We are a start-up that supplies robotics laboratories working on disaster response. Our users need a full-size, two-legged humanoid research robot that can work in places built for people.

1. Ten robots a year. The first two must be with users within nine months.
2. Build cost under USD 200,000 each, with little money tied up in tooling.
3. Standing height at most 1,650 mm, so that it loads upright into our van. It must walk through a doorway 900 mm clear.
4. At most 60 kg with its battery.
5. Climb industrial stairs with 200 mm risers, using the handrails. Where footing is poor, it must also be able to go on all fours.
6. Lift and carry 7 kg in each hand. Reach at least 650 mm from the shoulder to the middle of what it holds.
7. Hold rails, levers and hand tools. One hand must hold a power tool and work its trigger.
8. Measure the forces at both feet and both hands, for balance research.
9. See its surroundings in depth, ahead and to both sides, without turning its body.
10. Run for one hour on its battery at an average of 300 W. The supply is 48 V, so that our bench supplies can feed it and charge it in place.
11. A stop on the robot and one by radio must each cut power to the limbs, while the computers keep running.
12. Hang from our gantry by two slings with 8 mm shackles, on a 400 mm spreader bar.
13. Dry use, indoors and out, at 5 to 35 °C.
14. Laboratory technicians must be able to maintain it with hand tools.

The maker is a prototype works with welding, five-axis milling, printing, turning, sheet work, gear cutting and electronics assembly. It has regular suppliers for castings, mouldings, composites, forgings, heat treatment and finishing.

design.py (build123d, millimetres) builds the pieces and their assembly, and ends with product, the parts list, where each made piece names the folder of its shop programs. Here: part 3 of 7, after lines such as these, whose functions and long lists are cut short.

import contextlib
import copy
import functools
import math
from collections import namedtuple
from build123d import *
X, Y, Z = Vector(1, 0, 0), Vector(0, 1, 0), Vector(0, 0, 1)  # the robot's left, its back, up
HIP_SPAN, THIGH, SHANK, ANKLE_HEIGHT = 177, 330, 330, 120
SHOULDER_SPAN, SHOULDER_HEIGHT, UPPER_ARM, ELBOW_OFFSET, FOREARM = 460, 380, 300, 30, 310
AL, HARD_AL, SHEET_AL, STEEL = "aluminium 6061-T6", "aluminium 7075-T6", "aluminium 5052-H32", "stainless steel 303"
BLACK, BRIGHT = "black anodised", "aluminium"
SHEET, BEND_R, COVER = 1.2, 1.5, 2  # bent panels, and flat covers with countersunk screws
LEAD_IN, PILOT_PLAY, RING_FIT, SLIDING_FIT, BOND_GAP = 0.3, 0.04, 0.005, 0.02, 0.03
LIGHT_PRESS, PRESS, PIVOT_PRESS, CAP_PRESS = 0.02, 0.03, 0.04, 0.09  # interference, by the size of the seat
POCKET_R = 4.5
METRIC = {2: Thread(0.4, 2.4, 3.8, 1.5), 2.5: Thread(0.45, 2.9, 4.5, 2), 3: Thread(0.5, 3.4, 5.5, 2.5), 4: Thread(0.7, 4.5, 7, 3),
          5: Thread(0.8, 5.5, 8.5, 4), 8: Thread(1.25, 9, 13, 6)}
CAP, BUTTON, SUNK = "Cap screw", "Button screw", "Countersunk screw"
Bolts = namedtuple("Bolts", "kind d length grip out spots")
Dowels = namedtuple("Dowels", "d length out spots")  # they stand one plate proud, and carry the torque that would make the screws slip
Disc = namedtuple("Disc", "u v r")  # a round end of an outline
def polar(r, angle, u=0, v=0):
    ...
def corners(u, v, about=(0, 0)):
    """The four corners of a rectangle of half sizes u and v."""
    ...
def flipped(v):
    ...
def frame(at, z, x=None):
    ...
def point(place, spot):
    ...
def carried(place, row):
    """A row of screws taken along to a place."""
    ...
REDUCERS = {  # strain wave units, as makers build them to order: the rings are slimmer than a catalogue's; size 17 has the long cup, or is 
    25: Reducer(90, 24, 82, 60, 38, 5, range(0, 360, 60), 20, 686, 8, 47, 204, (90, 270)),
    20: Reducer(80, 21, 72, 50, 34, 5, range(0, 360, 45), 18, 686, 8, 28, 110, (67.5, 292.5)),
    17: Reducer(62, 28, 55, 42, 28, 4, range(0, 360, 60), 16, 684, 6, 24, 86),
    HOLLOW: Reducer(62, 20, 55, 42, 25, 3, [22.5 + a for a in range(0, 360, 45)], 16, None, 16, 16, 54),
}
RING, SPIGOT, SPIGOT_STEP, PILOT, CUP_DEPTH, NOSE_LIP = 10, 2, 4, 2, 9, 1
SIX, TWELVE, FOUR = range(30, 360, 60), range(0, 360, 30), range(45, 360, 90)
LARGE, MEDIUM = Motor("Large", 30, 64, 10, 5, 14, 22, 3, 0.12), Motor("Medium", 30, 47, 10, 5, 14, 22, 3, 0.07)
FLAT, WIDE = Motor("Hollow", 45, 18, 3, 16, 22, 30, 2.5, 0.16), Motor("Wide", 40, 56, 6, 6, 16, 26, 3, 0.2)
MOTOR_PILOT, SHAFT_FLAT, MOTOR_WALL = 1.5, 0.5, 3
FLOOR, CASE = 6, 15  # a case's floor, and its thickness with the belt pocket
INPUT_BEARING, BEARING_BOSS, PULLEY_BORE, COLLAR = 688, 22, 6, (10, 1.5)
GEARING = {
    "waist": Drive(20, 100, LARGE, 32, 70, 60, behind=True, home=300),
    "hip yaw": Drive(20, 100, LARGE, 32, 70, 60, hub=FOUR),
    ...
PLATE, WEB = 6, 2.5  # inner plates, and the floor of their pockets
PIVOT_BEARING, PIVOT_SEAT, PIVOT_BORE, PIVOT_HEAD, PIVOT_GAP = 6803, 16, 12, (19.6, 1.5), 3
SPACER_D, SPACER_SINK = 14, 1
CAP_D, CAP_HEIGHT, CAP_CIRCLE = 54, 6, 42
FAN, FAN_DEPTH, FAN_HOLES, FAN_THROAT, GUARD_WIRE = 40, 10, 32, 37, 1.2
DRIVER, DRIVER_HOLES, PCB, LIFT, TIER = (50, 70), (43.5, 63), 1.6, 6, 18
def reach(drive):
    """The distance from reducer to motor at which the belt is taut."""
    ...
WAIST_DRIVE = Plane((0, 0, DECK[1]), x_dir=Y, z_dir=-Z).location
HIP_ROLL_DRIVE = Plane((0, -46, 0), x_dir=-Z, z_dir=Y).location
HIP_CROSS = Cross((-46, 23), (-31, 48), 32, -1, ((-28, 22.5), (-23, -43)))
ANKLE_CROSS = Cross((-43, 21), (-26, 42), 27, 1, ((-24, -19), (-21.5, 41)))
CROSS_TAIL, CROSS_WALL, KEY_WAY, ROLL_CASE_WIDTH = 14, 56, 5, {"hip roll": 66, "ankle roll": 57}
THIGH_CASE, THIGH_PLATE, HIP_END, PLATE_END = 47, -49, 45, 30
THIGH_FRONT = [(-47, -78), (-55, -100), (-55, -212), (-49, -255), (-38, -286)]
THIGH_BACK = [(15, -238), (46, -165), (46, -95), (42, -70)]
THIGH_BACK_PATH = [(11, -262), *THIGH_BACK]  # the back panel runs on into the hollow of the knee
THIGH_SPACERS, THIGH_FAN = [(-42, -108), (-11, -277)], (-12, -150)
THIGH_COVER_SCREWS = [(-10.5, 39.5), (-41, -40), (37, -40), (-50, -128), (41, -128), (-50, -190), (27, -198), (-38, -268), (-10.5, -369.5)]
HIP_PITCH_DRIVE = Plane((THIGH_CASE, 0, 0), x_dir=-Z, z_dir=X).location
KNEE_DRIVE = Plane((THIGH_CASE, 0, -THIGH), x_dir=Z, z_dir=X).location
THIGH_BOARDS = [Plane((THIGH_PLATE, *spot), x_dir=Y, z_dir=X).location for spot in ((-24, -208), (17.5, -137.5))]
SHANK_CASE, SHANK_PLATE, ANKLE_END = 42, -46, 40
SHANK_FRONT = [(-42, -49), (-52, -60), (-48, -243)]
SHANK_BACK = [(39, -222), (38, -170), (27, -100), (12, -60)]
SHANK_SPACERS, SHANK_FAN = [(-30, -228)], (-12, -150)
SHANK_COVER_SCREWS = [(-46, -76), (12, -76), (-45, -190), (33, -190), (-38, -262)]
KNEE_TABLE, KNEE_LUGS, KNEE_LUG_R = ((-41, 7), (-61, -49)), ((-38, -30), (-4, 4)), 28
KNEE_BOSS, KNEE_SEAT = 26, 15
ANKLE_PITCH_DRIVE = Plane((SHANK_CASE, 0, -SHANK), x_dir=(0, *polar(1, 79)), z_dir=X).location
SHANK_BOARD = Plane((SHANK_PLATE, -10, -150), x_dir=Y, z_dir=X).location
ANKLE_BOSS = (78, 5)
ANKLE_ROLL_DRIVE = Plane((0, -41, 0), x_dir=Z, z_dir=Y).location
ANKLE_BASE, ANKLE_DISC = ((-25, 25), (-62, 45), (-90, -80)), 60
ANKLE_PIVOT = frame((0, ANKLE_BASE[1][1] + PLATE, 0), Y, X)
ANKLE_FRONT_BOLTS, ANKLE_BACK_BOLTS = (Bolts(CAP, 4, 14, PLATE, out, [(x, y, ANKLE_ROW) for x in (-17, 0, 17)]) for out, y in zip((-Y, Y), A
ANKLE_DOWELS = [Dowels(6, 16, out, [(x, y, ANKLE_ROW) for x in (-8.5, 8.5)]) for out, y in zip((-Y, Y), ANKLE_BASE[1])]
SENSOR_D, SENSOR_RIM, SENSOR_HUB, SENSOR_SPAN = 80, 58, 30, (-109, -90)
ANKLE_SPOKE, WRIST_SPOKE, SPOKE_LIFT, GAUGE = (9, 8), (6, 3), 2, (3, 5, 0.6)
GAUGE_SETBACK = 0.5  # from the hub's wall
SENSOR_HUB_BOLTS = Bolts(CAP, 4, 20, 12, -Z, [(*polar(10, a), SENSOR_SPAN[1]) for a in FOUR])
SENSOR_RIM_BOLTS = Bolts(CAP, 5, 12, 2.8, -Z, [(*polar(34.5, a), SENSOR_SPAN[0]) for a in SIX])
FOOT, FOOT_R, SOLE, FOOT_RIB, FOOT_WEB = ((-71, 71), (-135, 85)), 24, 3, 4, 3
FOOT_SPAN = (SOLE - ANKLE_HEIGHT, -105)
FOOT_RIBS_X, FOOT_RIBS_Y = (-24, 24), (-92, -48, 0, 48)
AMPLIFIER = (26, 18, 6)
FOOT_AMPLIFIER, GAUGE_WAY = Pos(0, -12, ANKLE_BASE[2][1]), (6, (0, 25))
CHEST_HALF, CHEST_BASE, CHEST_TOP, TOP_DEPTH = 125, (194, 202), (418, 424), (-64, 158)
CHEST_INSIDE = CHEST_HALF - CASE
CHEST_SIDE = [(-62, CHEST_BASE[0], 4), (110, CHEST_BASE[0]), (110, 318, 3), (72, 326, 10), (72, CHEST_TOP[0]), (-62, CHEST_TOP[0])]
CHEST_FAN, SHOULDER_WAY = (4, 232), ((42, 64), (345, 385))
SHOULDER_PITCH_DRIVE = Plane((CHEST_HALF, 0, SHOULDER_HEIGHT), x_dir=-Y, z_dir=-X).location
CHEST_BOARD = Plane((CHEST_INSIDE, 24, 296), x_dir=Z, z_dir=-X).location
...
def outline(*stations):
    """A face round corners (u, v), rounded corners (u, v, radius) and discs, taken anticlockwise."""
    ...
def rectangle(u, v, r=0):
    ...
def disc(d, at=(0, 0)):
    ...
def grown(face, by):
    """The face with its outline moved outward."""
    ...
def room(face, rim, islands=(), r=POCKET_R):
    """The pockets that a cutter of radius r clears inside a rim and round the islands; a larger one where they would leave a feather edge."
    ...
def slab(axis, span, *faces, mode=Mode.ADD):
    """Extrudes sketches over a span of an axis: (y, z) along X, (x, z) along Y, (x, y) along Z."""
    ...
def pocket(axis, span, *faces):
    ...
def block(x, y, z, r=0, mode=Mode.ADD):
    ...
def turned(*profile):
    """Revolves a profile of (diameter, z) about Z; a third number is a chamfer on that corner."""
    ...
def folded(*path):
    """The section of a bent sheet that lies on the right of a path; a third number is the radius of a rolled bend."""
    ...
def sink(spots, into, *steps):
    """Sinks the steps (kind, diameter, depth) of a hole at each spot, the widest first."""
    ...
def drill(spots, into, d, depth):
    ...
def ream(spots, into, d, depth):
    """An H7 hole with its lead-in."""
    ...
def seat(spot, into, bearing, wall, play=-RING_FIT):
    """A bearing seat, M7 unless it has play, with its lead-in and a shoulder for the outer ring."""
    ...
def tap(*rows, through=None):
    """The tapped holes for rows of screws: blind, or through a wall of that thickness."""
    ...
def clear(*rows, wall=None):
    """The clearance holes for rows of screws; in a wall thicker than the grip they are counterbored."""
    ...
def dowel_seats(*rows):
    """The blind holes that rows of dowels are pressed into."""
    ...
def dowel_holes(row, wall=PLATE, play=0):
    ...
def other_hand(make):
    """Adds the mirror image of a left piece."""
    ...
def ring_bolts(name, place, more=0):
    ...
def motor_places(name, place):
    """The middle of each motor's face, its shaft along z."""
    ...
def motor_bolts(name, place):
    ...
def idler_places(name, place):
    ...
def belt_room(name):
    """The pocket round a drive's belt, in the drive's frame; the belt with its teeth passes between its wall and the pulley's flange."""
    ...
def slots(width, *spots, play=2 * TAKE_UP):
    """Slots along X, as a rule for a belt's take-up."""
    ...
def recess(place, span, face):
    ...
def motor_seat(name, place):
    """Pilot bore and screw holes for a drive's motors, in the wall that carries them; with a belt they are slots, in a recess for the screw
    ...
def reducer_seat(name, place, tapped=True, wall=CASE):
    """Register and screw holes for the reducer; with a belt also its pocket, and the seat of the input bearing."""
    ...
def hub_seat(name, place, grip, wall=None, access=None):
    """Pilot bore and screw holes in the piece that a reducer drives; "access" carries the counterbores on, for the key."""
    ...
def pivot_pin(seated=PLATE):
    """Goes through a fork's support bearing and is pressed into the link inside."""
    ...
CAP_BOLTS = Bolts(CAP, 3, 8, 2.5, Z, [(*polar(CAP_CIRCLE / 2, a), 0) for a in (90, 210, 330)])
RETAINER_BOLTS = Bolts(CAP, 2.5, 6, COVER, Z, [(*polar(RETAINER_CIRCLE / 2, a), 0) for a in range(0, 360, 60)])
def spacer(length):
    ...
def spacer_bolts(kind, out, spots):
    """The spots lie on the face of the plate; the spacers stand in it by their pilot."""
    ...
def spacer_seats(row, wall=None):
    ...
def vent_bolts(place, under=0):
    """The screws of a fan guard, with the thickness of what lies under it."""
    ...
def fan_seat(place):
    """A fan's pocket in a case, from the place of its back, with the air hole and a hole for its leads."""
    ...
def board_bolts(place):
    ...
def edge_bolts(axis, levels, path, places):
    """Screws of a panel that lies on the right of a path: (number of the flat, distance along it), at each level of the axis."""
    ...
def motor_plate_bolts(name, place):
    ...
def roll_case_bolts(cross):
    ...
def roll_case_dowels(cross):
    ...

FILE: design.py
def roll_case(name, place, cross):
    """Carries a roll reducer in front, and hides its belt against the cross; a key reaches the motor's screws through its floor. It is reamed for the dowels of either leg."""
    half, r = ROLL_CASE_WIDTH[name] / 2, REDUCERS[GEARING[name].size].d / 2
    rise = math.sqrt(r ** 2 - half ** 2)
    shape = [(-half, -rise), (-half / 2, -r + 1, 20), (half / 2, -r + 1, 20), (half, -rise), (half, rise, 10), (24, CROSS_WALL, 6), (-24, CROSS_WALL, 6), (-half, rise, 10)]
    slab(Y, (cross.y[0] - CASE, cross.y[0]), outline(*[(cross.side * p[0], cross.side * p[1], *p[2:]) for p in shape]))
    reducer_seat(name, place)
    clear(roll_case_bolts(cross), wall=CASE)
    for row in both(roll_case_dowels(cross)):
        dowel_holes(row, CASE)
    drill([spot - Y * (CASE + FLOOR) for spot in motor_bolts(name, motor_places(name, place)[0]).spots], Y, KEY_WAY, FLOOR)


def cross_frame(cross, roll, roll_place, pitch, pitch_place):
    """An open frame: the roll motor on its front wall, the pitch hub on its outer wall, pivot pins in the other two."""
    (inner, outer), (front, back), s = cross.x, cross.y, cross.side
    shape = [(front, -cross.half), (16, -cross.half, 20), (back - PLATE - 8, -CROSS_TAIL, 8), (back, -CROSS_TAIL), (back, CROSS_TAIL), (back - PLATE - 8, CROSS_TAIL, 8), (16, cross.half, 20),
             (front + PLATE + 14, cross.half, 8), (front + PLATE + 8, CROSS_WALL), (front, CROSS_WALL)]
    slab(X, cross.x, outline(*[(p[0], s * p[1], *p[2:]) for p in shape][::s]))
    pocket(Z, (-CROSS_WALL, CROSS_WALL), rectangle((inner + PLATE, outer - PLATE), (front + FLOOR, back - PLATE), 8))
    recess(motor_places(roll, roll_place)[0], (front + FLOOR - back, 0), slots(LARGE.d + 1, (0, 0)))
    motor_seat(roll, roll_place)
    tap(roll_case_bolts(cross))
    dowel_holes(roll_case_dowels(cross)._replace(out=Y), FLOOR)
    hub_seat(pitch, pitch_place, PLATE, access=outer - inner)
    ream([(inner, 0, 0)], X, PIVOT_SEAT, PLATE)
    ream([(0, back, 0)], -Y, PIVOT_SEAT, PLATE)


@piece(material=HARD_AL)
def make_hip_roll_case():
    with BuildPart() as case:
        roll_case("hip roll", HIP_ROLL_DRIVE, HIP_CROSS)
    return case.part


@piece(material=HARD_AL)
def make_left_hip_cross():
    with BuildPart() as cross:
        cross_frame(HIP_CROSS, "hip roll", HIP_ROLL_DRIVE, "hip pitch", HIP_PITCH_DRIVE)
        tie_holes("Hip cross", FLOOR)
    return cross.part


@piece(material=HARD_AL)
def make_right_hip_cross():
    with BuildPart() as cross:
        other_hand(make_left_hip_cross)
    return cross.part


# ---------------------------------------------------------------- Thigh

def thigh_outline(end):
    return outline(Disc(0, 0, end), *[(*p, 3) for p in THIGH_FRONT], (-36, -297, 8) if end == HIP_END else (-32, -305, 8), Disc(0, -THIGH, end), (8, -280, 8),
                   *[(*p, 3) for p in THIGH_BACK], *[(41, -58, 20)] * (end == HIP_END))


def panel_levels(plate, case):
    return plate - PLATE / 2, case + FLOOR / 2


def thigh_panel_bolts():
    levels = panel_levels(THIGH_PLATE, THIGH_CASE)
    return edge_bolts(X, levels, THIGH_FRONT, [(0, 8), (1, 14), (1, 100), (2, 10), (3, 16)]), edge_bolts(X, levels, THIGH_BACK, [(0, 22), (1, 14), (2, 16)])


def cover_bolts(face, spots):
    return Bolts(SUNK, 2, 6, COVER, X, [(face, *spot) for spot in spots])


def outer_fan(case, spot):
    return frame((case + CASE - FAN_DEPTH, *spot), X, Y)


def inner_vent(plate, spot):
    return frame((plate - PLATE, *spot), -X, Y)


def pivot_at(plate, y, z):
    return frame((plate - PLATE, y, z), -X, -Y)


def round_each(d, rows, axis=X):
    """Islands round screws, in the sketch along an axis."""
    return [disc(d, [c for c, along in zip(Vector(spot), axis) if not along]) for row in rows for spot in row.spots]


def belt_cover(face, shape, screws, fan=None):
    slab(X, (face, face + COVER), shape)
    clear(cover_bolts(face, screws))
    if fan:
        pocket(X, (face, face + COVER), disc(FAN_THROAT, fan), *[disc(METRIC[3].clearance, c) for c in corners(FAN_HOLES / 2, FAN_HOLES / 2, fan)])


def inner_plate(face, shape, pivots, spacers, fan, boards, islands=()):
    """The plate opposite a limb's case: pocketed from inside, with support bearings, an air outlet and bosses for the drivers."""
    bolts = [board_bolts(place) for place in boards] + [vent_bolts(inner_vent(face, fan))] * bool(fan)
    slab(X, (face - PLATE, face), shape)
    islands = [*islands, *[disc(CAP_D, p) for p in pivots], *[disc(SPACER_D + 6, p) for p in spacers], *round_each(6, bolts), *[disc(FAN_THROAT + 4, fan) for _ in range(bool(fan))]]
    pocket(X, (face - PLATE + WEB, face), *room(shape, 9, islands))
    for spot in pivots:
        seat((face - PLATE, *spot), X, PIVOT_BEARING, PLATE)
    if fan:
        pocket(X, (face - PLATE, face), disc(FAN_THROAT, fan))
    spacer_seats(spacer_bolts(BUTTON, -X, [(face, *p) for p in spacers]))
    tap(*bolts, through=PLATE)


THIGH_SPACER_BOLTS = spacer_bolts(CAP, X, [(THIGH_CASE, *p) for p in THIGH_SPACERS])


@piece()
def make_left_thigh_case():
    """The outer side of the thigh: it carries the hip pitch and knee drives, and their belts run in its pockets."""
    face, shape, (front, back) = THIGH_CASE + CASE, thigh_outline(HIP_END), thigh_panel_bolts()
    cover, fan = cover_bolts(face, THIGH_COVER_SCREWS), outer_fan(THIGH_CASE, THIGH_FAN)
    with BuildPart() as case:
        slab(X, (THIGH_CASE, face), shape)
        pocket(X, (THIGH_CASE + FLOOR, face), *room(shape, 2.5, round_each(7, [cover])))
        solid = [disc(2 * HIP_END, (0, z)) for z in (0, -THIGH)] + [disc(SPACER_D + 6, p) for p in THIGH_SPACERS] + [disc(70, Vector(THIGH_FAN) + X * 5)]
        solid += [disc(LARGE.d + 4, (p.position.Y, p.position.Z)) for p in motor_places("hip pitch", HIP_PITCH_DRIVE) + motor_places("knee", KNEE_DRIVE) + idler_places("knee", KNEE_DRIVE)]
        pocket(X, (THIGH_CASE + WEB, face), *room(shape, 9, solid + round_each(7, [cover])))
        reducer_seat("hip pitch", HIP_PITCH_DRIVE)
        reducer_seat("knee", KNEE_DRIVE)
        ream([point(place, Z * FLOOR) for place in idler_places("knee", KNEE_DRIVE)], -X, PULLEY_BORE, FLOOR)
        fan_seat(fan)
        spacer_seats(THIGH_SPACER_BOLTS)
        tap(cover, *front, *back)
    return case.part


@piece()
def make_right_thigh_case():
    with BuildPart() as case:
        other_hand(make_left_thigh_case)
    return case.part


@piece(material=SHEET_AL)
def make_left_thigh_cover():
    with BuildPart() as cover:
        belt_cover(THIGH_CASE + CASE, thigh_outline(HIP_END), THIGH_COVER_SCREWS, THIGH_FAN)
    return cover.part


@piece(material=SHEET_AL)
def make_right_thigh_cover():
    with BuildPart() as cover:
        other_hand(make_left_thigh_cover)
    return cover.part


@piece()
def make_left_thigh_plate():
    front, back = thigh_panel_bolts()
    with BuildPart() as plate:
        inner_plate(THIGH_PLATE, thigh_outline(PLATE_END), [(0, 0), (0, -THIGH)], THIGH_SPACERS, THIGH_FAN, THIGH_BOARDS, tie_islands("Thigh plate"))
        tap(*[carried(pivot_at(THIGH_PLATE, 0, z), CAP_BOLTS) for z in (0, -THIGH)], through=PLATE)
        tap(*front, *back)
        tie_holes("Thigh plate", PLATE)
    return plate.part


@piece()
def make_right_thigh_plate():
    with BuildPart() as plate:
        other_hand(make_left_thigh_plate)
    return plate.part


@piece()
def make_thigh_spacer():
    with BuildPart() as bar:
        spacer(THIGH_CASE - THIGH_PLATE + 2 * SPACER_SINK)
    return bar.part


def panel(plate, case, path, rows):
    slab(X, (plate - PLATE, case + FLOOR), folded(*path))
    clear(*rows)


@piece(material=SHEET_AL)
def make_thigh_front_panel():
    with BuildPart() as front:
        panel(THIGH_PLATE, THIGH_CASE, THIGH_FRONT, thigh_panel_bolts()[0])
    return front.part


@piece(material=SHEET_AL)
def make_thigh_back_panel():
    with BuildPart() as back:
        panel(THIGH_PLATE, THIGH_CASE, THIGH_BACK_PATH, thigh_panel_bolts()[1])
    return back.part


@piece()
def make_knee_drum():
    """Sets the knee's reducer in from the case, to the middle of the leg."""
    unit, neck = REDUCERS[25], GEARING["knee"].neck
    register = unit.hub + SPIGOT_STEP
    with BuildPart() as drum:
        turned((register, -neck, LEAD_IN), (unit.d, -neck, 0.5), (unit.d, 0), (register - PILOT_PLAY, 0), (register - PILOT_PLAY, SPIGOT - 0.2, LEAD_IN),
               (register - 6, SPIGOT - 0.2), (register - 6, -3), (register, -3))
        drill([(*polar(unit.ring_circle / 2, a), 0) for a in TWELVE], -Z, METRIC[3].clearance, neck)
    return drum.part


@piece(material=STEEL, finish="stainless steel")
def make_knee_pin():
    with BuildPart() as pin:
        pivot_pin(KNEE_SEAT)
    return pin.part


# ---------------------------------------------------------------- Shank

KNEE_ROW = sum(KNEE_TABLE[1]) / 2
KNEE_OUTER_BOLTS, KNEE_INNER_BOLTS = (Bolts(kind, 4, 14, PLATE, out, [(x, y, KNEE_ROW) for y in (-23, -11)]) for kind, out, x in ((CAP, X, SHANK_CASE), (SUNK, -X, SHANK_PLATE)))
KNEE_DOWELS = [Dowels(6, 16, out, [(x, y, KNEE_ROW) for y in (-35, 1)]) for out, x in ((X, SHANK_CASE), (-X, SHANK_PLATE))]


@piece(material=HARD_AL)
def make_left_knee_bracket():
    """The top of the shank, with one lug for the reducer's hub and one for the support pin."""
    (front, back), (under, top) = KNEE_TABLE
    support, driven = KNEE_LUGS
    with BuildPart() as bracket:
        block((SHANK_PLATE, SHANK_CASE), (front, back), (under, top))
        for span in KNEE_LUGS:
            slab(X, span, outline((front, under), (back, under), (back, top + 12, 12), Disc(0, 0, KNEE_LUG_R), (front, top)))
        slab(X, (THIGH_PLATE + PIVOT_GAP, support[0]), disc(KNEE_BOSS))
        pocket(Z, (under, top), rectangle((support[1] + 3, driven[0] - 3), (front + 6, back - 6), 8), rectangle((driven[1] + 5, SHANK_CASE - 14), (front + 6, back - 6), 8))
        hub_seat("knee", Pos(0, 0, THIGH) * KNEE_DRIVE, driven[1] - driven[0], access=driven[1] - support[0])
        ream([(THIGH_PLATE + PIVOT_GAP, 0, 0)], X, PIVOT_SEAT, support[1] - THIGH_PLATE - PIVOT_GAP)
        tap(KNEE_OUTER_BOLTS, KNEE_INNER_BOLTS)
        dowel_seats(*KNEE_DOWELS)
        tie_holes("Knee bracket", support[1] - support[0])
    return bracket.part


@piece(material=HARD_AL)
def make_right_knee_bracket():
    with BuildPart() as bracket:
        other_hand(make_left_knee_bracket)
    return bracket.part


def shank_outline(end):
    return outline((8, KNEE_TABLE[1][1], 2), *[(*p, 3) for p in SHANK_FRONT], *[(-39, -280, 30)] * (end == ANKLE_END), Disc(0, -SHANK, end), *[(*p, 3) for p in SHANK_BACK])


def shank_panel_bolts():
    levels = panel_levels(SHANK_PLATE, SHANK_CASE)
    return edge_bolts(X, levels, SHANK_FRONT, [(1, 26), (1, 165)]), edge_bolts(X, levels, SHANK_BACK, [(0, 10), (1, 35), (2, 14)])


SHANK_SPACER_BOLTS = spacer_bolts(CAP, X, [(SHANK_CASE, *p) for p in SHANK_SPACERS])
ANKLE_BOSS_BOLTS = Bolts(SUNK, 2, 12, ANKLE_BOSS[1] + COVER, X, [(SHANK_CASE + CASE, *polar(ANKLE_END - 4.5, a, 0, -SHANK)) for a in (19, 139, 259)])


@piece()
def make_left_shank_case():
    face, shape, (front, back) = SHANK_CASE + CASE, shank_outline(ANKLE_END), shank_panel_bolts()
    cover, motor = cover_bolts(face, SHANK_COVER_SCREWS), motor_places("ankle pitch", ANKLE_PITCH_DRIVE)[0].position
    with BuildPart() as case:
        slab(X, (SHANK_CASE, face), shape)
        pocket(X, (SHANK_CASE + FLOOR, face), *room(shape, 2.5, round_each(7, [cover, ANKLE_BOSS_BOLTS])))
        solid = [disc(2 * ANKLE_END, (0, -SHANK)), disc(LARGE.d + 4, (motor.Y, motor.Z)), disc(70, Vector(SHANK_FAN) + X * 5), rectangle((-60, 30), (-64, -40))]
        pocket(X, (SHANK_CASE + WEB, face), *room(shape, 9, solid + [disc(SPACER_D + 6, p) for p in SHANK_SPACERS] + round_each(7, [cover])))
        reducer_seat("ankle pitch", ANKLE_PITCH_DRIVE)
        fan_seat(outer_fan(SHANK_CASE, SHANK_FAN))
        spacer_seats(SHANK_SPACER_BOLTS)
        clear(KNEE_OUTER_BOLTS)
        dowel_holes(KNEE_DOWELS[0])
        tap(cover, ANKLE_BOSS_BOLTS, *front, *back)
    return case.part


@piece()
def make_right_shank_case():
    with BuildPart() as case:
        other_hand(make_left_shank_case)
    return case.part


@piece(material=SHEET_AL)
def make_left_shank_cover():
    with BuildPart() as cover:
        belt_cover(SHANK_CASE + CASE, shank_outline(ANKLE_END), SHANK_COVER_SCREWS, SHANK_FAN)
        drill(ANKLE_BOSS_BOLTS.spots, X, METRIC[2].clearance, COVER)
    return cover.part

@piece(material=SHEET_AL)
def make_right_shank_cover():
    with BuildPart() as cover:
        other_hand(make_left_shank_cover)
    return cover.part


ANKLE_BOSS_PLACE = frame((SHANK_CASE + CASE + COVER, 0, -SHANK), X, (0, *polar(1, 19)))


@piece()
def make_ankle_boss():
    """The round guard on the outside of the ankle."""
    d, height = ANKLE_BOSS
    with BuildPart() as boss:
        turned((d - 14, 0), (d, 0), (d, height, 0.5), (0, height), (0, height - 2), (d - 14, height - 2))
        clear(carried(ANKLE_BOSS_PLACE.inverse() * Pos(COVER, 0, 0), ANKLE_BOSS_BOLTS._replace(grip=height)))
    return boss.part


@piece()
def make_left_shank_plate():
    front, back = shank_panel_bolts()
    with BuildPart() as plate:
        inner_plate(SHANK_PLATE, shank_outline(PLATE_END), [(0, -SHANK)], SHANK_SPACERS, SHANK_FAN, [SHANK_BOARD], [rectangle((-60, 30), (-64, -40)), *tie_islands("Shank plate")])
        tap(carried(pivot_at(SHANK_PLATE, 0, -SHANK), CAP_BOLTS), through=PLATE)
        clear(KNEE_INNER_BOLTS)
        dowel_holes(KNEE_DOWELS[1])
        tap(*front, *back)
        tie_holes("Shank plate", PLATE)
    return plate.part


@piece()
def make_right_shank_plate():
    with BuildPart() as plate:
        other_hand(make_left_shank_plate)
    return plate.part


@piece()
def make_shank_spacer():
    with BuildPart() as bar:
        spacer(SHANK_CASE - SHANK_PLATE + 2 * SPACER_SINK)
    return bar.part


@piece(material=SHEET_AL)
def make_shank_front_panel():
    with BuildPart() as front:
        panel(SHANK_PLATE, SHANK_CASE, SHANK_FRONT, shank_panel_bolts()[0])
    return front.part


@piece(material=SHEET_AL)
def make_shank_back_panel():
    with BuildPart() as back:
        panel(SHANK_PLATE, SHANK_CASE, SHANK_BACK, shank_panel_bolts()[1])
    return back.part


# ---------------------------------------------------------------- Ankle and foot

@piece(material=HARD_AL)
def make_ankle_roll_case():
    with BuildPart() as case:
        roll_case("ankle roll", ANKLE_ROLL_DRIVE, ANKLE_CROSS)
    return case.part


@piece(material=HARD_AL)
def make_left_ankle_cross():
    with BuildPart() as cross:
        cross_frame(ANKLE_CROSS, "ankle roll", ANKLE_ROLL_DRIVE, "ankle pitch", Pos(0, 0, SHANK) * ANKLE_PITCH_DRIVE)
        tie_holes("Ankle cross", FLOOR)
    return cross.part


@piece(material=HARD_AL)
def make_right_ankle_cross():
    with BuildPart() as cross:
        other_hand(make_left_ankle_cross)
    return cross.part


@piece(material=HARD_AL)
def make_ankle_front_bracket():
    (left, right), (front, _), (under, _) = ANKLE_BASE
    with BuildPart() as bracket:
        slab(Y, (front - PLATE, front), outline((left, under, 2), (right, under, 2), (right, -22, 10), Disc(0, 0, ANKLE_DISC / 2), (left, -22, 10)))
        pocket(Y, (front - PLATE + 3, front), rectangle((left + 6, right - 6), (-74, -32), POCKET_R))
        hub_seat("ankle roll", ANKLE_ROLL_DRIVE, PLATE)
        drill([(x, front - PLATE, z) for x, z in (polar(ANKLE_DISC / 2 - 5, a + 22.5) for a in REDUCERS[20].hub_holes)], Y, 3, PLATE)
        clear(ANKLE_FRONT_BOLTS)
        dowel_holes(ANKLE_DOWELS[0])
    return bracket.part


@piece(material=HARD_AL)
def make_ankle_back_bracket():
    (left, right), (_, back), (under, _) = ANKLE_BASE
    with BuildPart() as bracket:
        slab(Y, (back, back + PLATE), outline((left, under, 2), (right, under, 2), Disc(0, 0, 22)))
        seat((0, back + PLATE, 0), -Y, PIVOT_BEARING, PLATE)
        pocket(Y, (back, back + PLATE), rectangle((-6, 6), (-74, -50), 5))
        tap(carried(ANKLE_PIVOT, RETAINER_BOLTS), through=PLATE)
        clear(ANKLE_BACK_BOLTS)
        dowel_holes(ANKLE_DOWELS[1])
        tie_holes("Ankle back bracket", PLATE)
    return bracket.part


@piece(material=HARD_AL)
def make_ankle_base():
    """Solid, as its front half carries pitch moment and roll torque together; the gauges' leads come up behind the hub."""
    under, top = ANKLE_BASE[2]
    with BuildPart() as base:
        block(*ANKLE_BASE)
        ream([(0, 0, under)], Z, 8, top - under)
        drill([(*GAUGE_WAY[1], under)], Z, GAUGE_WAY[0], top - under)
        tap(SENSOR_HUB_BOLTS, through=top - under)
        tap(ANKLE_FRONT_BOLTS, ANKLE_BACK_BOLTS)
        dowel_seats(*ANKLE_DOWELS)
    return base.part


def spoked_sensor(d, rim, hub, span, spoke, r):
    """Rim and hub, joined by four spokes that are thin enough for their gauges to read; the hub stands 1 proud."""
    (under, top), (width, thick) = span, spoke
    slab(Z, (under, top - 1), disc(d))
    slab(Z, (top - 1, top), disc(hub))
    pocket(Z, (under, under + SPOKE_LIFT), disc(rim))
    pocket(Z, (under + SPOKE_LIFT + thick, top - 1), disc(rim) - disc(hub))
    pocket(Z, span, *room(disc(rim), 1, [disc(hub + 2), rectangle((-d, d), (-width / 2, width / 2)), rectangle((-width / 2, width / 2), (-d, d))], r))


def gauge_places(hub, level):
    """The root of each spoke at the hub, where it bends most."""
    return [frame((*polar((hub + GAUGE[0]) / 2 + GAUGE_SETBACK, a), level), Z, (*polar(1, a), 0)) for a in range(0, 360, 90)]


ANKLE_GAUGES = gauge_places(SENSOR_HUB, SENSOR_SPAN[0] + SPOKE_LIFT + ANKLE_SPOKE[1])
WRIST_GAUGES = gauge_places(WRIST_SENSOR[2], WRIST_SENSOR_SPAN[0] + SPOKE_LIFT + WRIST_SPOKE[1])


@piece(bought="foil strain gauge, tee half bridge of 350 ohm with 1.5 mm grids, covered, with a three-core lead", material="PET", finish="#b8742a plastic", grams=0.05)
def make_strain_gauge():
    with BuildPart() as gauge:
        Box(*GAUGE, align=FROM_BASE)
    return gauge.part


@piece(material=HARD_AL, finish=BRIGHT)
def make_ankle_sensor():
    under, top = SENSOR_SPAN
    with BuildPart() as sensor:
        spoked_sensor(SENSOR_D, SENSOR_RIM, SENSOR_HUB, SENSOR_SPAN, ANKLE_SPOKE, 3.5)
        slab(Z, (top, top + PILOT), disc(8 - PILOT_PLAY))
        clear(SENSOR_HUB_BOLTS, wall=top - under - SPOKE_LIFT)
        tap(SENSOR_RIM_BOLTS)
    return sensor.part


@piece(folder="ankle_sensor", material=HARD_AL)
def make_black_ankle_sensor():
    return make_ankle_sensor()


@piece(bought="strain gauge amplifier with tilt sensor and CAN port, 12 V 1 W", material="PC", finish="black plastic", grams=8)
def make_gauge_amplifier():
    with BuildPart() as amplifier:
        Box(*AMPLIFIER, align=FROM_BASE)
        fillet(amplifier.edges().filter_by(Axis.Z), 2)
    return amplifier.part


@piece()
def make_foot_plate():
    shape, (under, top), rib = rectangle(*FOOT, FOOT_R), FOOT_SPAN, FOOT_RIB / 2
    ribs = [rectangle((x - rib, x + rib), (-200, 200)) for x in FOOT_RIBS_X] + [rectangle((-200, 200), (y - rib, y + rib)) for y in FOOT_RIBS_Y]
    with BuildPart() as foot:
        slab(Z, FOOT_SPAN, shape)
        pocket(Z, (under + FOOT_WEB, top), *room(shape, FOOT_RIB, [*ribs, disc(SENSOR_D + 8)]))
        pocket(Z, (SENSOR_SPAN[0], top), disc(SENSOR_D + 0.2))
        clear(SENSOR_RIM_BOLTS, wall=SENSOR_SPAN[0] - under)
    return foot.part


@piece(material="rubber", finish="black rubber")
def make_sole():
    with BuildPart() as sole:
        slab(Z, (-ANKLE_HEIGHT, FOOT_SPAN[0]), rectangle(*FOOT, FOOT_R))
        drill([(x, y, FOOT_SPAN[0]) for x, y, _ in SENSOR_RIM_BOLTS.spots], -Z, 10, SOLE)
    return sole.part


# ---------------------------------------------------------------- Chest

def both(row):
    """A row of screws and its mirror image."""
    return row, row._replace(out=flipped(row.out), spots=[flipped(Vector(spot)) for spot in row.spots])


def tray_bolts():
    return edge_bolts(Z, [sum(CHEST_BASE) / 2], TRAY_PATH, [(1, 22), (1, 88), (1, 154)])


def post_bolts(place, holes):
    return carried(place, Bolts(CAP, 2.5, 6, PCB, Z, [(*c, 0) for c in corners(holes[0] / 2, holes[1] / 2)]))


BACK_FAN_BOLTS = vent_bolts(BACK_FAN, FAN_DEPTH)._replace(length=14, grip=FAN_DEPTH)


@piece()
def make_chest_base():
    under, top = CHEST_BASE
    half = [(CHEST_INSIDE, BOX_DEPTH[0] + 4, 4), (CHEST_INSIDE, 127, 4), (*TRAY_PATH[1], 4)]
    shape = outline(*half, *[(-x, y, r) for x, y, r in half[::-1]])
    with BuildPart() as base:
        slab(Z, CHEST_BASE, shape)
        solid = [rectangle((-120, 120), (-26, 26)), rectangle((-120, 120), (-66, -54)), grown(rectangle(*BASE_WINDOW, 10), 12)]
        pocket(Z, (under + WEB, top), *room(shape, 12, solid + tie_islands("Chest base", Z), 6.5))
        pocket(Z, CHEST_BASE, rectangle(*BASE_WINDOW, 10), rectangle((-88, 88), (-102, -72), 10))
        hub_seat("waist", WAIST_DRIVE, 3, top - under)
        tap(*both(BASE_BOLTS), *tray_bolts())
        tap(STRAP_BOLTS, through=top - under)
        clear(*[carried(place, STOP_BAR_BOLTS) for place in STOP_BARS])
        clear(FRAME_FOOT_BOLTS, carried(Pos(0, 0, -SHEET), BOX_FOOT_BOLTS._replace(grip=top - under)))
        tie_holes("Chest base")
    return base.part


@piece()
def make_left_chest_side():
    """Carries a shoulder pitch drive, its driver, a fan and a lifting eye."""
    shape, fan, board = outline(*CHEST_SIDE), outer_fan(CHEST_INSIDE, CHEST_FAN), board_bolts(CHEST_BOARD)
    with BuildPart() as side:
        slab(X, (CHEST_INSIDE, CHEST_HALF), shape)
        solid = [rectangle((-70, 80), (340, 430)), rectangle((-70, 120), (190, 206)), rectangle((CHEST_FAN[0] - 24, CHEST_FAN[0] + 36), (200, CHEST_FAN[1] + 24)), rectangle((98, 120), (190, 330))]
        pocket(X, (CHEST_INSIDE, CHEST_HALF - WEB), *room(shape, 4, solid + round_each(6, [board]) + tie_islands("Chest side")))
        pocket(X, (CHEST_INSIDE, CHEST_HALF), rectangle(*SHOULDER_WAY, 8))
        reducer_seat("shoulder pitch", SHOULDER_PITCH_DRIVE)
        fan_seat(fan)
        clear(BASE_BOLTS, wall=CASE)
        tap(board, TOP_BOLTS, BACK_PLATE_BOLTS, motor_plate_bolts("shoulder pitch", SHOULDER_PITCH_DRIVE), Bolts(CAP, 8, EYE[2], PLATE, Z, [(*EYE_AT, CHEST_TOP[0])]))
        tie_holes("Chest side")
    return side.part


@piece()
def make_right_chest_side():
    with BuildPart() as side:
        other_hand(make_left_chest_side)
    return side.part


@piece()
def make_chest_top():
    under, top = CHEST_TOP
    shape, servo, stop = rectangle((-CHEST_HALF, CHEST_HALF), TOP_DEPTH, 4), servo_bolts(PAN_SERVO, PLATE), carried(STOP_PLACE, STOP_BOLTS)
    ways = [rectangle([s * x for x in NECK_WAY[0]], NECK_WAY[1], 10) for s in (-1, 1)]
    with BuildPart() as plate:
        slab(Z, CHEST_TOP, shape)
        solid = [rectangle((-23, 23), (-70, 170)), rectangle((-58, 58), (102, 170))] + [grown(way, 12) for way in ways]
        pocket(Z, (under, top - WEB), *room(shape, CASE, solid + tie_islands("Chest top", Z), 6.5))
        pocket(Z, CHEST_TOP, *ways)
        clear(*both(TOP_BOLTS), *both(NECK_END_BOLTS), FRAME_TOP_BOLTS, servo, stop)
        drill([(s * EYE_AT[0], EYE_AT[1], top) for s in (-1, 1)], -Z, METRIC[8].clearance, PLATE)
        tie_holes("Chest top", PLATE)
    return plate.part


@piece(bought="long-shank eye bolt M8 x 20", material="steel", finish="zinc steel", grams=50)
def make_lifting_eye():
    outside, inside, length = EYE
    with BuildPart() as eye:
        turned((0, -length), (8, -length, 1), (8, 0), (inside, 0), (inside, 4), (12, 8), (0, 8))
        with Locations((0, 0, outside / 2 + 0.5)):
            Torus((outside + inside) / 4, (outside - inside) / 4, rotation=(0, 90, 0))
        BORES.append(Bore("stud", Vector(), -Z, 8, length))
    return eye.part


@piece()
def make_back_plate():
    """Carries the power board, the display and two fans"""
    half = [(CHEST_HALF - 3, 241, 3), (CHEST_HALF - 3, 322, 3), (98, 326, 6), (98, 394, 4)]
    fan = BACK_FAN.position
    with BuildPart() as plate:
        slab(Y, BACK_PLATE, outline(*half, *[(-x, z, r) for x, z, r in half[::-1]]))
        pocket(Y, BACK_PLATE, rectangle((-66, 66), (251, 311), 8), rectangle((-38, 38), (322, 384), 8))
        for s in (-1, 1):
            pocket(Y, BACK_PLATE, disc(FAN_THROAT, (s * fan.X, fan.Z)), rectangle((s * 80, s * CHEST_INSIDE), (246, 316), 8))
        clear(*both(BACK_PLATE_BOLTS))
        tap(post_bolts(POWER_PLACE, POWER_HOLES), post_bolts(DISPLAY_PLACE, DISPLAY_HOLES), *both(BACK_FAN_BOLTS), through=BACK_PLATE_BOLTS.grip)
    return plate.part


@piece()
def make_back_frame():
    (low, high), foot, top = BACK_FRAME_HALVES, CHEST_BASE[1], CHEST_TOP[0]
    half = [(low - 1, foot), (low - 1, BACK_FRAME_BAR, POCKET_R), (high, BACK_FRAME_BAR), (high, top)]
    with BuildPart() as ladder:
        slab(Y, BACK_FRAME, outline(*half, *[(-p[0], *p[1:]) for p in half[::-1]]))
        for width, heights in ((low, (foot + 10, TRAY_TOP - BAR)), (low, (TRAY_TOP, BACK_FRAME_BAR)), (high, (BACK_FRAME_BAR + BAR, top - BAR))):
            pocket(Y, BACK_FRAME, rectangle((BAR - width, width - BAR), heights, POCKET_R))
        tap(FRAME_FOOT_BOLTS, FRAME_TOP_BOLTS)
    return ladder.part


@piece(material=SHEET_AL)
def make_back_tray():
    with BuildPart() as tray:
        slab(Z, (CHEST_BASE[0], TRAY_TOP), folded(*TRAY_PATH))
        clear(*tray_bolts())
    return tray.part


@piece(material="FR4", finish="black plastic")
def make_power_board():
    with BuildPart() as board:
        Box(*POWER_BOARD, PCB, align=FROM_BASE)
        with GridLocations(*POWER_HOLES, 2, 2):
            Hole(1.35)
        peg_holes(POWER_SOCKETS)
    return board.part


DISPLAY_UNIT = "character display 20 x 4 with I2C port, 5 V 0.4 W"


@piece(bought=DISPLAY_UNIT, material="FR4", finish="#12784a plastic", grams=20)
def make_display_card():
    with BuildPart() as card:
        Box(*DISPLAY, PCB, align=FROM_BASE)
        with GridLocations(*DISPLAY_HOLES, 2, 2):
            Hole(1.45)
    return card.part


@piece(bought=DISPLAY_UNIT, material="glass", finish="#3f66e0 plastic", grams=45)
def make_display_glass():
    with BuildPart() as glass:
        block((-44, 44), (-18, 18), (PCB, PCB + 8))
        block((-38, 38), (-13, 13), (PCB + 7.5, PCB + 8), mode=Mode.SUBTRACT)
    return glass.part


@piece(bought="lithium-ion battery 48 V 8 Ah, with protection board, thermistor and 30 A fuse", material="PVC", finish="#1c2430 plastic", grams=2700)
def make_battery():
    with BuildPart() as pack:
        Box(*BATTERY, align=FROM_BASE)
        fillet(pack.edges().filter_by(Axis.Y), 4)
    return pack.part


@piece(material="rubber", finish="black rubber")
def make_battery_mat():
    """Keeps the pack off the waist's screws"""
    with BuildPart() as mat:
        with BuildSketch():
            RectangleRounded(*BATTERY[:2], 5)
        extrude(amount=MAT)
    return mat.part


@piece()
def make_battery_stop():
    """One stands before the pack and one behind it"""
    with BuildPart() as bar:
        with BuildSketch():
            RectangleRounded(*BATTERY_STOP[:2], 2)
        extrude(amount=BATTERY_STOP[2])
        tap(STOP_BAR_BOLTS, through=BATTERY_STOP[2])
    return bar.part


@piece(bought="self-adhesive EPDM foam pad 30 x 40 x 5", material="foam", finish="black rubber", grams=1)
def make_battery_pad():
    """The strap squeezes it onto the pack by a good quarter"""
    with BuildPart() as pad:
        Box(*FOAM, align=FROM_BASE)
    return pad.part


@piece(material=SHEET_AL)
def make_battery_strap():
    with BuildPart() as strap:
        slab(Y, (-STRAP[0] / 2, STRAP[0] / 2), folded(*STRAP_PATH))
        clear(carried(BATTERY_PLACE.inverse(), STRAP_BOLTS))
    return strap.part


@piece(material=SHEET_AL)
def make_computer_tray():
    back = BOX_DEPTH[1]
    with BuildPart() as tray:
        slab(X, (-BOX_HALF, BOX_HALF), folded(*BOX_TRAY_PATH))
        drill(BOX_FOOT_BOLTS.spots, -Z, METRIC[3].clearance, SHEET)
        clear(CARD_BOLTS, BOX_LIP_BOLTS)
        pocket(Y, (back, back + SHEET), *[rectangle((x - 3, x + 3), (232, 292), 2.5) for x in range(-36, 70, 14)])
    return tray.part


def box_end(s, *windows):
    """An end wall of the chest's front box: the left one for s = 1, the right one for -1."""
    span = sorted((s * (BOX_HALF - PLATE), s * BOX_HALF))
    slab(X, span, rectangle(BOX_DEPTH, (BOX_FLOOR, BOX_TOP), 2))
    pocket(X, span, *windows)
    tap(*[row._replace(spots=[spot for spot in row.spots if s * spot[0] > 0]) for row in (BOX_FOOT_BOLTS, BOX_LIP_BOLTS, *BOX_COVER_BOLTS)])
    clear(both(BOX_RAIL_BOLT)[s < 0])


def box_fan_bolts(place):
    return vent_bolts(place, FAN_DEPTH)._replace(grip=FAN_DEPTH)


@piece()
def make_computer_end():
    """The cables enter here, and the cooling air leaves."""
    with BuildPart() as wall:
        box_end(-1, rectangle(*BOX_WAY, 8), *[rectangle((-112, -75), (z, z + 8), 3.5) for z in range(220, 276, 14)])
    return wall.part


@piece()
def make_computer_fan_end():
    """Carries two fans on its inside, which draw air through its slots."""
    first = GRILLE_PITCH * (1 - len(GRILLE_LENGTHS)) / 2
    with BuildSketch() as grille:
        for place in BOX_FANS:
            for k, length in enumerate(GRILLE_LENGTHS):
                with Locations((place.position.Y, place.position.Z + first + k * GRILLE_PITCH)):
                    SlotOverall(length, GRILLE_SLOT)
    with BuildPart() as wall:
        box_end(1, *grille.faces())
        tap(*map(box_fan_bolts, BOX_FANS), through=PLATE)
    return wall.part


@piece()
def make_computer_rail():
    """Takes the screws along the cover's lower edge."""
    with BuildPart() as rail:
        block((PLATE - BOX_HALF, BOX_HALF - PLATE), *BOX_RAIL)
        tap(BOX_SEAM_BOLTS, through=BOX_RAIL[0][1] - BOX_RAIL[0][0])
        tap(*both(BOX_RAIL_BOLT))
    return rail.part


@piece(material=SHEET_AL, finish="#e9e9da paint")
def make_computer_cover():
    with BuildPart() as cover:
        slab(X, (-BOX_HALF, BOX_HALF), folded(*BOX_COVER_PATH))
        clear(*BOX_COVER_BOLTS, BOX_SEAM_BOLTS, carried(MOTION_PLACE, MOTION_BOLTS))
    return cover.part


@piece(bought="single-board computer 3.5 inch with cooler, two fan headers and spacers, 12 V 35 W", material="FR4", finish="#1d5c3a plastic", grams=480)
def make_perception_computer():
    spots = [(*c, 0) for c in corners(CARD_HOLES[0] / 2, CARD_HOLES[1] / 2)]
    with BuildPart() as card:
        with Locations((0, 0, 6)):
            Box(*COMPUTER_CARD, PCB, align=FROM_BASE)
        slab(Z, (0, 6), *[disc(6, spot[:2]) for spot in spots])
        block((-73, -52), (-40, 40), (6, 22))
        block((-30, 55), (-38, 38), (6, 16))
        slab(Z, (16, 40), *[rectangle((-30, 55), (y - 1, y + 1)) for y in range(-36, 37, 6)])
        sink(spots, Z, ("tap", 3, 6))
    return card.part


@piece(bought="fanless computer with two CAN ports, 12 V 15 W", material="aluminium", finish="#56504e paint", grams=380)
def make_motion_computer():
    front = -MOTION_COMPUTER[1] / 2
    with BuildPart() as case:
        Box(*MOTION_COMPUTER, align=FROM_BASE)
        fillet(case.edges().filter_by(Axis.Y), 2)
        pocket(Y, (front, front + 1.5), rectangle((-48, 20), (26, 44), 1), disc(6, (-42, 9)), disc(6, (41, 15)))
        sink(MOTION_BOLTS.spots, Z, ("tap", 3, 6))
    return case.part


@piece(bought="wireless network bridge, 12 V 4 W", material="ABS", finish="white plastic", grams=50)
def make_radio():
    with BuildPart() as case:
        Box(*RADIO, align=FROM_BASE)
        fillet(case.edges().filter_by(Axis.Y), 3)
    return case.part


@piece(bought="radio emergency stop receiver with safety relay, 24 V 1 W", material="ABS", finish="black plastic", grams=70)
def make_stop_receiver():
    with BuildPart() as case:
        Box(*STOP_RADIO, align=FROM_BASE)
        fillet(case.edges().filter_by(Axis.Z), 3)
        sink(STOP_BOLTS.spots, Z, ("tap", 3, 6))
    return case.part


@piece(material=SHEET_AL)
def make_neck_box():
    with BuildPart() as hood:
        slab(X, (-NECK_BOX[0], NECK_BOX[0]), folded(*NECK_BOX_PATH))
        clear(*both(NECK_BOX_BOLTS))
    return hood.part


@piece()
def make_neck_box_end():
    half, front, top = NECK_BOX
    with BuildPart() as wall:
        slab(X, (half - PLATE, half), rectangle((front, TOP_DEPTH[1]), (CHEST_TOP[1], top), 2))
        tap(NECK_BOX_BOLTS, NECK_END_BOLTS)
    return wall.part


# ---------------------------------------------------------------- Shoulder

AT_SHOULDER = Pos(-SHOULDER_SPAN / 2, 0, -SHOULDER_HEIGHT)


def shoulder_outline():
    end = SHOULDER_HUB - 2
    return outline((end, SHOULDER_HALF, 3), (end, -SHOULDER_HALF, 3), (-36, -SHOULDER_HALF, 10), Disc(0, 0, SHOULDER_END), (-36, SHOULDER_HALF, 10))


@piece(material=HARD_AL)
def make_shoulder_base():
    with BuildPart() as base:
        block(SHOULDER_BASE, (SHOULDER_FRONT, SHOULDER_BACK), (-SHOULDER_HALF, SHOULDER_HALF))
        hub_seat("shoulder pitch", AT_SHOULDER * SHOULDER_PITCH_DRIVE, SHOULDER_GRIP, SHOULDER_BASE[1] - SHOULDER_BASE[0])
        tap(SHOULDER_CASE_BOLTS, SHOULDER_CHEEK_BOLTS)
        dowel_seats(*SHOULDER_DOWELS)
    return base.part


@piece()
def make_shoulder_case():
    face = SHOULDER_FRONT - CASE
    with BuildPart() as case:
        slab(Y, (face, SHOULDER_FRONT), shoulder_outline())
        pocket(Y, (face, SHOULDER_FRONT - FLOOR), *room(shoulder_outline(), 2.5, [rectangle((-100, -74), (-40, 40)), *round_each(7, [SHOULDER_COVER_BOLTS], Y)]))
        reducer_seat("shoulder roll", SHOULDER_ROLL_DRIVE)
        clear(SHOULDER_CASE_BOLTS, wall=CASE)
        dowel_holes(SHOULDER_DOWELS[0], CASE)
        tap(SHOULDER_COVER_BOLTS)
    return case.part


@piece(material=SHEET_AL)
def make_shoulder_cover():
    with BuildPart() as cover:
        slab(Y, (SHOULDER_FRONT - CASE - COVER, SHOULDER_FRONT - CASE), shoulder_outline())
        clear(SHOULDER_COVER_BOLTS)
    return cover.part


@piece(material=HARD_AL)
def make_shoulder_cheek():
    face, (d, depth) = SHOULDER_BACK + PLATE, SHOULDER_CAP_SEAT
    with BuildPart() as cheek:
        slab(Y, (SHOULDER_BACK, face), shoulder_outline())
        pocket(Y, (face - depth, face), disc(d) - disc(36))
        seat((0, face, 0), -Y, PIVOT_BEARING, PLATE)
        clear(SHOULDER_CHEEK_BOLTS)
        dowel_holes(SHOULDER_DOWELS[1])
        tie_holes("Shoulder cheek", PLATE)
    return cheek.part


@piece()
def make_shoulder_cap():
    (d, height), (lip, depth) = SHOULDER_CAP, SHOULDER_CAP_SEAT
    r, inside = d / 2, lip / 2 - 2
    with BuildPart() as cap:
        section = outline((inside, 0.2 - depth), ((lip + CAP_PRESS) / 2, 0.2 - depth, LEAD_IN), ((lip + CAP_PRESS) / 2, 0), (r, 0), (r, 4, 1), (r - 3, 4, 0.5), (r - 3, height, 5),
                          (0, height), (0, height - 2), (inside, height - 2, 1))
        revolve(Plane.XZ * section, Axis.Z)
    return cap.part


@piece(material=HARD_AL)
def make_shoulder_block():
    """Turns between the shoulder's cheeks and carries the yaw hub under it."""
    front, back, (half, under) = SHOULDER_FRONT + REDUCERS[20].length, SHOULDER_BACK - PIVOT_GAP, BLOCK_FOOT
    with BuildPart() as saddle:
        slab(Y, (front, back), outline((-half, under), (half, under), Disc(0, 0, BLOCK_R)))
        pocket(X, (-BLOCK_R, BLOCK_R), rectangle((front + PLATE, back - PLATE), (under + PLATE, 2 * BLOCK_R), 3.5))
        hub_seat("shoulder roll", SHOULDER_ROLL_DRIVE, SHOULDER_GRIP, PLATE, access=back - front)
        hub_seat("shoulder yaw", SHOULDER_YAW_DRIVE, PLATE - 0.5, PLATE, access=2 * PLATE)
        ream([(0, back, 0)], -Y, PIVOT_SEAT, PLATE)
        tie_holes("Shoulder block", PLATE)
    return saddle.part

# ---------------------------------------------------------------- Upper arm

def square(size, r):
    return rectangle((-size / 2, size / 2), (-size / 2, size / 2), r)


@piece()
def make_post_flange():
    """Closes the top of the arm's post and carries the yaw reducer and its motor."""
    top, under = SHOULDER_YAW_DRIVE.position.Z, POST_SPAN[1] - POST_SPIGOT
    with BuildPart() as flange:
        slab(Z, (POST_SPAN[1], top), square(*POST_FLANGE))
        slab(Z, (under, POST_SPAN[1]), square(POST_MOUTH[0] - 0.1, SPIGOT_R))
        pocket(Z, (under, top - FLOOR), disc(WIDE.d + 2))
        reducer_seat("shoulder yaw", SHOULDER_YAW_DRIVE)
        tap(*FLANGE_BOLTS, *both(SLEEVE_BOLT))
    return flange.part


def past_post(row):
    """A row of screws, as the piece on the outside of the post's wall sees it."""
    return carried(Pos(row.out * POST_WALL), row._replace(grip=row.grip - POST_WALL))


@piece(material="aluminium 6063-T6")
def make_arm_post():
    with BuildPart() as post:
        slab(Z, POST_SPAN, square(POST, POST_R) - square(POST - 2 * POST_WALL, POST_R - POST_WALL))
        pocket(Z, (POST_SPAN[1] - POST_SPIGOT - 0.5, POST_SPAN[1]), square(*POST_MOUTH))
        for s in (-1, 1):
            drill([(POST / 2, s * POST_WAY[0], POST_WAY[1])], -X, CABLE_WAY, POST_WALL)
            drill([(FINGER_WAY[1], s * POST / 2, FINGER_WAY[2])], Y * -s, FINGER_WAY[0], POST_WALL)
        clear(*FLANGE_BOLTS)
        for bolts in (ARM_CASE_BOLTS, ARM_PLATE_BOLTS):
            drill(past_post(bolts).spots, -bolts.out, METRIC[bolts.d].clearance, POST_WALL)
        near, far = ARM_DOWELS
        dowel_holes(near._replace(out=-X), POST)  # through both walls, so that the elbow's reducer and pivot lie in line
        sink(far.spots, X, ("countersink", far.d + 2 * LEAD_IN, LEAD_IN), ("exit", far.d, POST_WALL))  # a lead-in where the reamer came out
        tie_holes("Arm post", POST_WALL)
    return post.part


@piece(material=HARD_AL)
def make_post_nut_plate():
    """Lies inside the post, whose wall is too thin and soft for the arm's screws; the dowels keep it there"""
    (width, height), inside = NUT_PLATE, POST_INSIDE - PLATE
    with BuildPart() as plate:
        slab(X, (inside, POST_INSIDE), rectangle((-width / 2, width / 2), (ARM_ROW - height / 2, ARM_ROW + height / 2), 8))
        tap(ARM_CASE_BOLTS, through=PLATE)
        dowel_holes(carried(Pos(-POST_WALL, 0, 0), ARM_DOWELS[0]._replace(out=-X)))
    return plate.part


@piece(material="PA12", finish="black plastic")
def make_left_arm_sleeve():
    """Carries the arm's faces on to the shoulder, over post and yaw reducer; the bus enters by its slot."""
    bore, tie = SLEEVE - 2 * SLEEVE_WALL, TIES["post"].spot
    sections = ((ARM_TOP, POST + 2 * PLATE, 2 * (ARM_HALF + SHEET)), (POST_SPAN[1], SLEEVE, SLEEVE), (SLEEVE_TOP, SLEEVE, SLEEVE))
    with BuildPart() as sleeve:
        for (z, width, depth), r in zip(sections, SLEEVE_R):
            with BuildSketch(Plane.XY.offset(z)):
                RectangleRounded(width, depth, r)
        loft(ruled=True)
        fillet(sleeve.edges().group_by(Axis.Z)[-1], 3)
        pocket(Z, (ARM_TOP, POST_SPAN[1] + 0.5), square(bore, 9))
        pocket(Z, (ARM_TOP, SLEEVE_TOP - 3), square(bore, SLEEVE_R[2] - 2))
        pocket(Z, (ARM_TOP, SLEEVE_TOP), disc(REDUCERS[17].hub + 2))
        pocket(X, (POST / 2, POST), outline(Disc(*tie[1:], 9), Disc(*POST_WAY, CABLE_WAY / 2)))
        clear(*both(SLEEVE_BOLT))
    return sleeve.part


@piece(material="PA12", finish="black plastic")
def make_right_arm_sleeve():
    with BuildPart() as sleeve:
        other_hand(make_left_arm_sleeve)
    return sleeve.part


def arm_outline(end):
    y, z = ARM_BACK[0]
    return outline(ARM_FRONT[0], (-ARM_HALF, -264, 10), Disc(*ELBOW_AT, end), (y - 3, z - 3, 6.5), *ARM_BACK[1:])


def arm_panel_bolts():
    levels = panel_levels(ARM_PLATE, ARM_CASE)
    return edge_bolts(X, levels, ARM_FRONT, [(0, 24), (0, 104)]), edge_bolts(X, levels, ARM_BACK, [(1, 24), (1, 114)])


@piece()
def make_left_arm_case():
    front, back = arm_panel_bolts()
    with BuildPart() as case:
        slab(X, (ARM_CASE, ARM_CASE + FLOOR), arm_outline(ELBOW_END))
        pocket(X, (ARM_CASE, ARM_CASE + MOTOR_WALL), rectangle((-24, 24), (-236, POST_SPAN[0] - 4), 6.5))
        reducer_seat("elbow", ELBOW_DRIVE, wall=FLOOR)
        clear(past_post(ARM_CASE_BOLTS))
        dowel_holes(ARM_DOWELS[0])
        tap(carried(ELBOW_DRIVE, ELBOW_CAP_BOLTS), through=FLOOR)
        tap(*front, *back)
    return case.part


@piece()
def make_elbow_cap():
    """Covers the elbow's belt."""
    large, small, height = ELBOW_CAP
    with BuildPart() as cap:
        slab(Z, (FLOOR, FLOOR + height), outline(Disc(0, 0, large), Disc(reach(GEARING["elbow"]), 0, small)))
        chamfer(cap.edges().group_by(Axis.Z)[-1], BEVEL)
        pocket(Z, (FLOOR, CASE), belt_room("elbow"))
        clear(ELBOW_CAP_BOLTS)
        tips = ring_bolts("elbow", Pos(0, 0, FLOOR)).spots[1:-1]  # the other two end in the belt's pocket
        drill(tips, Z, METRIC[3].clearance, 1.5)
    return cap.part


@piece()
def make_right_arm_case():
    with BuildPart() as case:
        other_hand(make_left_arm_case)
    return case.part


@piece()
def make_left_arm_plate():
    (front, back), board = arm_panel_bolts(), board_bolts(ARM_BOARD)
    shape = arm_outline(ELBOW_LUG)
    with BuildPart() as plate:
        slab(X, (ARM_PLATE - PLATE, ARM_PLATE), shape)
        solid = [rectangle((-50, 50), (POST_SPAN[0], 0)), disc(40, ELBOW_AT), disc(CABLE_WAY + 4, PLATE_WAY), *round_each(6, [board]), *tie_islands("Arm plate")]
        pocket(X, (ARM_PLATE - PLATE + WEB, ARM_PLATE), *room(shape, 9, solid))
        seat((ARM_PLATE - PLATE, *ELBOW_AT), X, PIVOT_BEARING, PLATE)
        pocket(X, (ARM_PLATE - PLATE, ARM_PLATE), disc(CABLE_WAY, PLATE_WAY))
        clear(past_post(ARM_PLATE_BOLTS))
        dowel_holes(ARM_DOWELS[1])
        tap(board, through=PLATE)
        tap(*front, *back)
        tie_holes("Arm plate", PLATE)
    return plate.part


@piece()
def make_right_arm_plate():
    with BuildPart() as plate:
        other_hand(make_left_arm_plate)
    return plate.part


@piece(material=SHEET_AL)
def make_arm_front_panel():
    with BuildPart() as front:
        panel(ARM_PLATE, ARM_CASE, ARM_FRONT, arm_panel_bolts()[0])
    return front.part


@piece(material=SHEET_AL)
def make_arm_back_panel():
    with BuildPart() as back:
        panel(ARM_PLATE, ARM_CASE, ARM_BACK, arm_panel_bolts()[1])
    return back.part


# ---------------------------------------------------------------- Elbow and forearm

def elbow_cover_bolts():
    return edge_bolts(X, panel_levels(*ELBOW_ROOM[0]), ELBOW_BACK, [(0, 9), (0, 34)])
